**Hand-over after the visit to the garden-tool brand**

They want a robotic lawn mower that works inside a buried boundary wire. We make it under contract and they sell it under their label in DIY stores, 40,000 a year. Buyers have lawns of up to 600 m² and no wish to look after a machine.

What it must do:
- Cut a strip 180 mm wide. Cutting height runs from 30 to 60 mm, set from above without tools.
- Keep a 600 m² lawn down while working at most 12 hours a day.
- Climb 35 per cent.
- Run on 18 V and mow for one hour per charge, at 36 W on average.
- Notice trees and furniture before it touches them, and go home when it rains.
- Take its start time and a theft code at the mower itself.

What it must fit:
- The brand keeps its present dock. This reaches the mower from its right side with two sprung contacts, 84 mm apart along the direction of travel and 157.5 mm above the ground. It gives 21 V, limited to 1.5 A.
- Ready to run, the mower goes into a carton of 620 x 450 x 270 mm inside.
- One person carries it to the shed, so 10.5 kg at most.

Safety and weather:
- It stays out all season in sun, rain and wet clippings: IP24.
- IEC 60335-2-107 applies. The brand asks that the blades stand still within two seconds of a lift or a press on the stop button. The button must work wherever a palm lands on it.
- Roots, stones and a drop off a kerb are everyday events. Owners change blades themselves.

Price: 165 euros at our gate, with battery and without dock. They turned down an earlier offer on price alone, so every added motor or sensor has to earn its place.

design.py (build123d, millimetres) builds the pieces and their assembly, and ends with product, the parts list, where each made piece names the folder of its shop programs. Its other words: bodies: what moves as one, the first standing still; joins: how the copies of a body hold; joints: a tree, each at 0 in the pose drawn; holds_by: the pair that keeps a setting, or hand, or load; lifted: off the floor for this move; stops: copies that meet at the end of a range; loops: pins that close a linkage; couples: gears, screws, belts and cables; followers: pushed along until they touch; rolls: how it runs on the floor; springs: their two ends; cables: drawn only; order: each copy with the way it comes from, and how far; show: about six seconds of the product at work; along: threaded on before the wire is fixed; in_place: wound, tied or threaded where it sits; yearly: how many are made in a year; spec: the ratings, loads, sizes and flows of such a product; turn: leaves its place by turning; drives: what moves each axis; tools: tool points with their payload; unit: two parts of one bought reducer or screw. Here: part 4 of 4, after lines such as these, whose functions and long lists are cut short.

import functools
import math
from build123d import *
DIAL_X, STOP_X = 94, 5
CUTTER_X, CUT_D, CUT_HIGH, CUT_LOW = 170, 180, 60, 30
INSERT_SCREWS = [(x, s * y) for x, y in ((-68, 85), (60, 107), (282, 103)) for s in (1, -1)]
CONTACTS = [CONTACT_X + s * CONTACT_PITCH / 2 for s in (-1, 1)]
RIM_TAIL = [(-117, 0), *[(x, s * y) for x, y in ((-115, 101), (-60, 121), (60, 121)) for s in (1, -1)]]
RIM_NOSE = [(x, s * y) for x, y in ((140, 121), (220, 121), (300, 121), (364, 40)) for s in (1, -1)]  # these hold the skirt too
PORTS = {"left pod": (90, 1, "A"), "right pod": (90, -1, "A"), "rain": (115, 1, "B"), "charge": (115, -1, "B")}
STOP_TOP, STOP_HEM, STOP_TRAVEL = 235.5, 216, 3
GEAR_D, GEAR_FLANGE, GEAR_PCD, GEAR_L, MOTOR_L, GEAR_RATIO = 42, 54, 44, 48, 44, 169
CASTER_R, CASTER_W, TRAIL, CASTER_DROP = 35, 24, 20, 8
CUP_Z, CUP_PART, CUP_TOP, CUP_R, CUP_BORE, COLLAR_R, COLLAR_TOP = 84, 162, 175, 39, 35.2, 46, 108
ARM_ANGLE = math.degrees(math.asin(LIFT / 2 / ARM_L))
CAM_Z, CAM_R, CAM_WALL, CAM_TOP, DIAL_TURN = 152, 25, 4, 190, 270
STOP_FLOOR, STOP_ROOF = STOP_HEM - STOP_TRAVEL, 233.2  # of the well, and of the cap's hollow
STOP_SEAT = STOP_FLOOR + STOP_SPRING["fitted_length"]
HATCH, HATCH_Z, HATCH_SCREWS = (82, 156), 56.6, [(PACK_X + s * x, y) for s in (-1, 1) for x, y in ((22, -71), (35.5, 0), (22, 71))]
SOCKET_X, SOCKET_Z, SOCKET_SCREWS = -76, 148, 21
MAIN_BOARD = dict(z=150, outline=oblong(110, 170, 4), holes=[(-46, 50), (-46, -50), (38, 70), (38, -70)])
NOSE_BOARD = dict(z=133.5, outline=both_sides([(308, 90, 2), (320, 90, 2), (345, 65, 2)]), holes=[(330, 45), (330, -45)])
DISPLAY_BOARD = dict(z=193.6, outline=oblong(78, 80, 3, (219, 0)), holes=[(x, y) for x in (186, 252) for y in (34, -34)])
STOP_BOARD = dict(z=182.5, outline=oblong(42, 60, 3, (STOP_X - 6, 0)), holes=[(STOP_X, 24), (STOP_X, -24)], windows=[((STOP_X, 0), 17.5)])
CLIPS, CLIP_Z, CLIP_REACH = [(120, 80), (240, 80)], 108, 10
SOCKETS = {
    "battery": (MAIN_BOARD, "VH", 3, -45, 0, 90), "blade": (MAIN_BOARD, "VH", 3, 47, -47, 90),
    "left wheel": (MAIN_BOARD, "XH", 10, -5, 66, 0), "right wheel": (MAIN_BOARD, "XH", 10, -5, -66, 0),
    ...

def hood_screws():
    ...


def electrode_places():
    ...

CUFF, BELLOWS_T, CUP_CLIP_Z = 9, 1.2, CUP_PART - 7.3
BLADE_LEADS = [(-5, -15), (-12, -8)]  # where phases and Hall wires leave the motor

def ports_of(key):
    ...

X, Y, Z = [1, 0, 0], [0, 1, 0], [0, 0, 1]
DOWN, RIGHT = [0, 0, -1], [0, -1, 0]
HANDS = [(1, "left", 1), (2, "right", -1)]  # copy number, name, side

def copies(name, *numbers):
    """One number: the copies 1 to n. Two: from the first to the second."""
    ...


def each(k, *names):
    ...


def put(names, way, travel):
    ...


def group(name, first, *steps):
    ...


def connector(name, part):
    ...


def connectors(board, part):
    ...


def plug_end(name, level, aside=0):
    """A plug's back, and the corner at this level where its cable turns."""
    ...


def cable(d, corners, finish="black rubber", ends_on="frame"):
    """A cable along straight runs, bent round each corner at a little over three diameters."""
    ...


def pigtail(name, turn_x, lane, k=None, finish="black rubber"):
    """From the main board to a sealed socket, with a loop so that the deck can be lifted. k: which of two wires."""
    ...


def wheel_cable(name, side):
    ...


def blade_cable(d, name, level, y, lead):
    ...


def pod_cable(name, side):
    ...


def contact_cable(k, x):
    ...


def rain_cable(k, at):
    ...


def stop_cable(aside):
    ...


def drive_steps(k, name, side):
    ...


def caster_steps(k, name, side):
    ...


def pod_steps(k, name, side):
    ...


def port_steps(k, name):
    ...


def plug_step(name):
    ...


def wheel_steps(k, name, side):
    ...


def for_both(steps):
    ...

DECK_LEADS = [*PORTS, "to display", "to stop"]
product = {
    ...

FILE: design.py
    "couples": [
        *[{"follows": f"{name} rotor", "drive": f"{name} wheel", "ratio": GEAR_RATIO, "between": each(k, "Wheel motor rotor", "Wheel motor output"), "unit": True} for k, name, _ in HANDS],
        # No gear: the cup's finger only rests by its weight on the cam's helix, so the cutter can ride up over a stone
        {"follows": "lift", "drive": "height dial", "ratio": -2 * ARM_ANGLE / DIAL_TURN, "between": ["Motor cup-1", "Height cam-1"]},
    ],
    "followers": [
        {"joint": "detent", "between": ["Detent ball-1", "Height cam-1"], "toward": 1},
        *[{"joint": f"{name} switch", "between": [f"Stop switch plunger-{k}", "Stop plate-1"], "toward": -1} for k, name, _ in HANDS],
    ],
    "stops": [
        *[{"joint": "height dial", "at": at, "between": ["Height cam-1", "Chassis tub-1"]} for at in (0, DIAL_TURN)],
        {"joint": "stop", "at": 0, "between": ["Stop plate-1", "Stop bush-2"]}, {"joint": "stop", "at": -STOP_TRAVEL, "between": ["Stop cap-1", "Deck-1"]},
        *[{"joint": f"{name} caster.slide", "at": 0, "between": [f"Caster fork-{k}", f"Caster bush-{k + 2}"]} for k, name, _ in HANDS],
        *[{"joint": f"{name} caster.slide", "at": -CASTER_DROP, "between": each(k, "Stem clip", "Caster bush")} for k, name, _ in HANDS],
    ],
    "springs": [
        {"copy": "Stop spring-1", "from": ["frame", [STOP_X, 0, STOP_FLOOR]], "to": ["stop button", [STOP_X, 0, STOP_SEAT]]},
        {"copy": "Bellows-1", "from": ["frame", [CUTTER_X, 0, COLLAR_TOP - CUFF - 1]], "to": ["carrier", [CUTTER_X, 0, CUP_PART - 2.4]]},
    ],
    "rolls": {"along": X, "wheels": [*[[f"{name} wheel", f"Tyre-{k}"] for k, name, _ in HANDS], *[[f"{name} caster wheel", f"Caster wheel-{k}"] for k, name, _ in HANDS]]},
    "drives": [
        *[{"joint": f"{name} wheel", "by": each(k, "Wheel motor case", "Wheel motor rotor"), "rated": 2.5, "peak": 4.5, "speed": 180} for k, name, _ in HANDS],
        {"joint": "blade disc", "by": ["Blade motor case-1", "Blade motor rotor-1"], "rated": 0.15, "peak": 0.3, "speed": 2800 * 6},
    ],
    "tools": [{"on": "Blade disc-1", "at": [CUTTER_X, 0, CUT_HIGH], "payload_kg": 0}],
    # Rails
    #   VBAT  18 V (21 V off the charger), 8 A peak: battery, its terminal block, VH3 "battery", 10 A fuse on the main board
    #   VM    VBAT behind a MOSFET and relay K1 in series. K1 closes dry; the MOSFET then charges the 940 uF at 1.5 A. Both hang on the two stop switches (XH2 "to stop"),
    #         so the stop button cuts all three bridges twice, and the controller tries each alone against VM before a start. At rest K1 lays VM on 3.3 ohm,
    #         which brakes the blade within two seconds and slows the wheels until their own brakes hold; a suppressor diode clamps it
    #   +12V  0.2 A from a step-down converter: gate drivers, relay coil
    #   +5V   0.6 A from a second one: Hall sensors, display board, nose board, ultrasound pulses; the power key or the charger starts both, and the controller holds them on
    #   +3V3  0.4 A from the linear regulator: controller, tilt sensor, current and echo amplifiers, Wi-Fi module
    #   Charge  21 V, limited to 1.5 A by the dock: two strips, a B plug, XH2 "charge", a MOSFET that the controller opens, a diode with a bleeder for its leakage, VBAT; the pack's thermistor is the middle pole of "battery"
    # Loads and inputs
    #   Wheel motors: a three-phase driver each, whose comparator holds 1.2 A on a 0.22 ohm shunt; phases, Hall sensors and brake share one cable to XH10 "left wheel", "right wheel"
    #   Wheel brakes: springs close them and VM opens them, so the stop button closes them too; a MOSFET each gives the coil full voltage to open, then pulses that hold it at about 1 W
    #   Collision: the shell is rigid, so the controller reads a hit from the wheels' current (0.5 A at slip, twice that of level mowing) and from the tilt sensor's jolt
    #   Blade motor: three gate drivers and six MOSFETs over a 10 milliohm shunt, whose comparator breaks the pulses at 5.5 A; phases on VH3 "blade", Hall sensors and thermistor on XH6 "blade Hall"
    #   Tilt sensor: on the controller's own bus; no answer stops the blade. The Wi-Fi module has no part in any safety function
    #   Wire pickups and lift sensors: nose board, XH6 "to nose" to "nose";  keys and digits: display board, XH8 "to display" to "display"
    #   Ultrasonic transducers: 100 V from a 1:10 transformer each, by XH2 "left pod", "right pod", an A plug and a thin coaxial lead;  rain electrodes: crimped sockets, a B plug, XH2 "rain", an RC filter against sparks
    "cables": [
        cable(4, [*plug_end("battery", 181), (SOCKET_X, 0, 181), (SOCKET_X, 0, SOCKET_Z + 2)], "red rubber"),
        *[wheel_cable(name, s) for _, name, s in HANDS],
        blade_cable(4, "blade", 196, -48, BLADE_LEADS[0]), blade_cable(3, "blade Hall", 190, -41, BLADE_LEADS[1]),
        cable(4, [*plug_end("to nose", 176), (75, CLIPS[0][1] + CLIP_REACH, 176), (75, CLIPS[0][1] + CLIP_REACH, CLIP_Z + 3.2), (275, CLIPS[0][1] + CLIP_REACH, CLIP_Z + 3.2), (285, 62, 158), *plug_end("nose", 158)[::-1]], "grey rubber"),
        cable(4, [*plug_end("to display", 177), (90, 50, 177), (120, 58, 172), (120, 66, 125), (222, 66, 125), (222, 66, 168), *plug_end("display", 168)[::-1]], "grey rubber"),  # the deck can be lifted 200
        *[stop_cable(aside) for aside in (-1.25, 1.25)],
        *[pigtail(f"{name} pod", 165, 19) for _, name, _ in HANDS],
        *[pigtail(name, 178, 15, k, finish) for name in ports_of("B") for k, finish in enumerate(("red rubber", "black rubber"))],
        *[pod_cable(name, s) for _, name, s in HANDS],
        *[contact_cable(k, x) for k, x in enumerate(CONTACTS)],
        *[rain_cable(k, at) for k, at in enumerate(electrode_places())],
    ],
    "order": [
        {"put": ["Chassis tub-1"]},
        put(copies("Caster bush", 2), Z, 15), put(copies("Caster bush", 3, 4), DOWN, 15),
        *for_both(drive_steps), *for_both(caster_steps), put(copies("Lift magnet", 2), Z, 10), put(copies("Tower cap", 2), Z, 25),  # magnets north pole up: the Hall switches answer to no other
        put(each(1, "Detent body", "Detent ball"), Z, 15), group("cam", "Height cam-1", put("Cam insert-1", Z, 12)), put("@cam", Z, 30),
        put("Bellows-1", Z, 20), {"put": ["Collar clip-1"], "in_place": "tied"},  # both boot clips are laid round and ratcheted shut
        group("cutter", "Motor cup-1", put("Spindle seal-1", Z, 125), put(each(1, "Blade motor case", "Blade motor rotor"), Z, 140), put(copies("Sealing washer", 4), DOWN, 10), put(copies("Blade motor screw", 4), DOWN, 25),
              put("Hub key-1", X, 45),
              put(copies("Lift arm", 2), X, 25), put(copies("Arm pin", 3, 4), RIGHT, 60), put(copies("Arm clip", 3, 4), Z, 12),
              put("Arm bracket-1", X, 40), put(copies("Arm pin", 2), RIGHT, 60), put(copies("Arm clip", 2), Z, 12)),
        put("@cutter", Z, 110), put(copies("Bracket screw", 4), Z, 20), {"put": ["Cup clip-1"], "in_place": "tied"},
        put("Blade hub-1", DOWN, 25), put("Hub washer-1", DOWN, 10), put("Hub screw-1", DOWN, 15), put("Blade shield-1", DOWN, 35), put(copies("Shield screw", 4), DOWN, 15),
        group("disc", "Blade disc-1", put(copies("Blade insert", 3), Z, 12), put(copies("Blade", 3), DOWN, 10), put(copies("Blade screw", 3), DOWN, 15)),
        put("@disc", DOWN, 25), put(copies("Disc screw", 3), DOWN, 15),
        put("Battery socket-1", Z, 30), put(copies("Socket screw", 2), Z, 15),
        group("main board", "Main board-1", put(connectors(MAIN_BOARD, "socket"), Z, 10)), group("nose board", "Nose board-1", put(connectors(NOSE_BOARD, "socket"), Z, 10)),
        put("@main board", Z, 20), put("@nose board", Z, 30), put(copies("Board screw", 6), Z, 15),
        put(copies("Cable clip", 2), Z, 15), put(copies("Clip screw", 2), Z, 20),
        put([connector(name, "plug") for name, row in SOCKETS.items() if row[0] in (MAIN_BOARD, NOSE_BOARD) and name not in DECK_LEADS], Z, 15),
        group("display board", "Display board-1", put(each(1, "Display case", "Display segments"), Z, 10), put(connectors(DISPLAY_BOARD, "socket"), DOWN, 10)),
        group("stop board", "Stop board-1", *[put(each(k, "Stop switch case", "Stop switch plunger"), DOWN, 10) for k in (1, 2)], put(connectors(STOP_BOARD, "socket"), DOWN, 10)),
        group("stop button", "Stop cap-1", put("Stop stem-1", DOWN, 25)),
        group("deck", "Deck-1", *[step for k, name in enumerate(PORTS, 1) for step in port_steps(k, name)],
              put("Vent membrane-1", Z, 10), put("Key mat-1", Z, 20), put("Display window-1", Z, 20), put("Keypad plate-1", Z, 20),
              put("Stop O-ring-1", Z, 25), put("Stop bush-1", Z, 20), put("Stop bush-2", DOWN, 45), put("@stop board", DOWN, 60), put("@display board", DOWN, 60), put(copies("Console board screw", 6), DOWN, 15),
              put("Stop spring-1", Z, 15), put("@stop button", Z, 60), put("Stop plate-1", DOWN, 35), put("Stop clip-1", [-1, 0, 0], 18),
              put(connectors(DISPLAY_BOARD, "plug") + connectors(STOP_BOARD, "plug"), DOWN, 15)),
        put("Rim gasket-1", Z, 15), put("Bumper skirt-1", DOWN, 210),
        put([connector(name, "plug") for name in DECK_LEADS], Z, 15),  # while the deck is held over the tub
        put("@deck", Z, 95), put(copies("Rim screw", len(RIM_TAIL + RIM_NOSE)), Z, 25),
        put("Dial O-ring-1", Z, 20), put("Dial-1", Z, 20), put("Dial screw-1", Z, 25), put("Dial cap-1", Z, 15),
        put("Contact holder-1", Z, 35), put(copies("Holder screw", 2), Z, 15), put(copies("Charging strip", 2), RIGHT, 35), put(copies("Ring terminal", 2), Z, 10), put(copies("Terminal screw", 2), Z, 15),
        plug_step("charge"),
        *for_both(pod_steps),
        group("insert", "Top insert-1", put(copies("Rain electrode", 2), Z, 20), put(copies("Electrode socket", 2), DOWN, 20), put("@left pod", Z, 20), put("@right pod", Z, 20), put(copies("Pod screw", 2), DOWN, 20)),
        group("hood", "Hood-1", put("@insert", Z, 70), put(copies("Insert screw", len(INSERT_SCREWS)), DOWN, 15)),
        *[plug_step(name) for name in ("left pod", "right pod", "rain")],  # while the hood is held over the deck; a finger then presses their leads into the traps
        put("@hood", Z, 135), put(copies("Hood screw", len(hood_screws())), DOWN, 25),
        *for_both(wheel_steps),
        put("Battery-1", DOWN, 85), group("hatch", "Battery hatch-1", put("Hatch seal-1", Z, 10), put("Battery pad-1", Z, 10)), put("@hatch", DOWN, 15), put(copies("Hatch screw", len(HATCH_SCREWS)), DOWN, 20),
    ],
    "show": [
        {"move": {"height dial": 180}, "seconds": 1.2},
        {"move": {"blade disc": 720}, "seconds": 0.6, "steady": True},
        {"move": {"roll": 450, "blade disc": 3600}, "seconds": 2, "steady": True},
        {"move": {"left caster.turn": 180, "right caster.turn": -180, "blade disc": 4320}, "seconds": 0.5, "steady": True},
        {"move": {"roll": 150, "blade disc": 5760}, "seconds": 1.3, "steady": True},
        {"move": {"stop": -STOP_TRAVEL}, "seconds": 0.3},
        {"move": {"stop": 0}, "seconds": 0.3},
    ],
    "spec": {"size": [550, 406, 238], "grams": 9300, "volts": 18, "watts": 36, "run_hours": 1, "ip": 24},
}
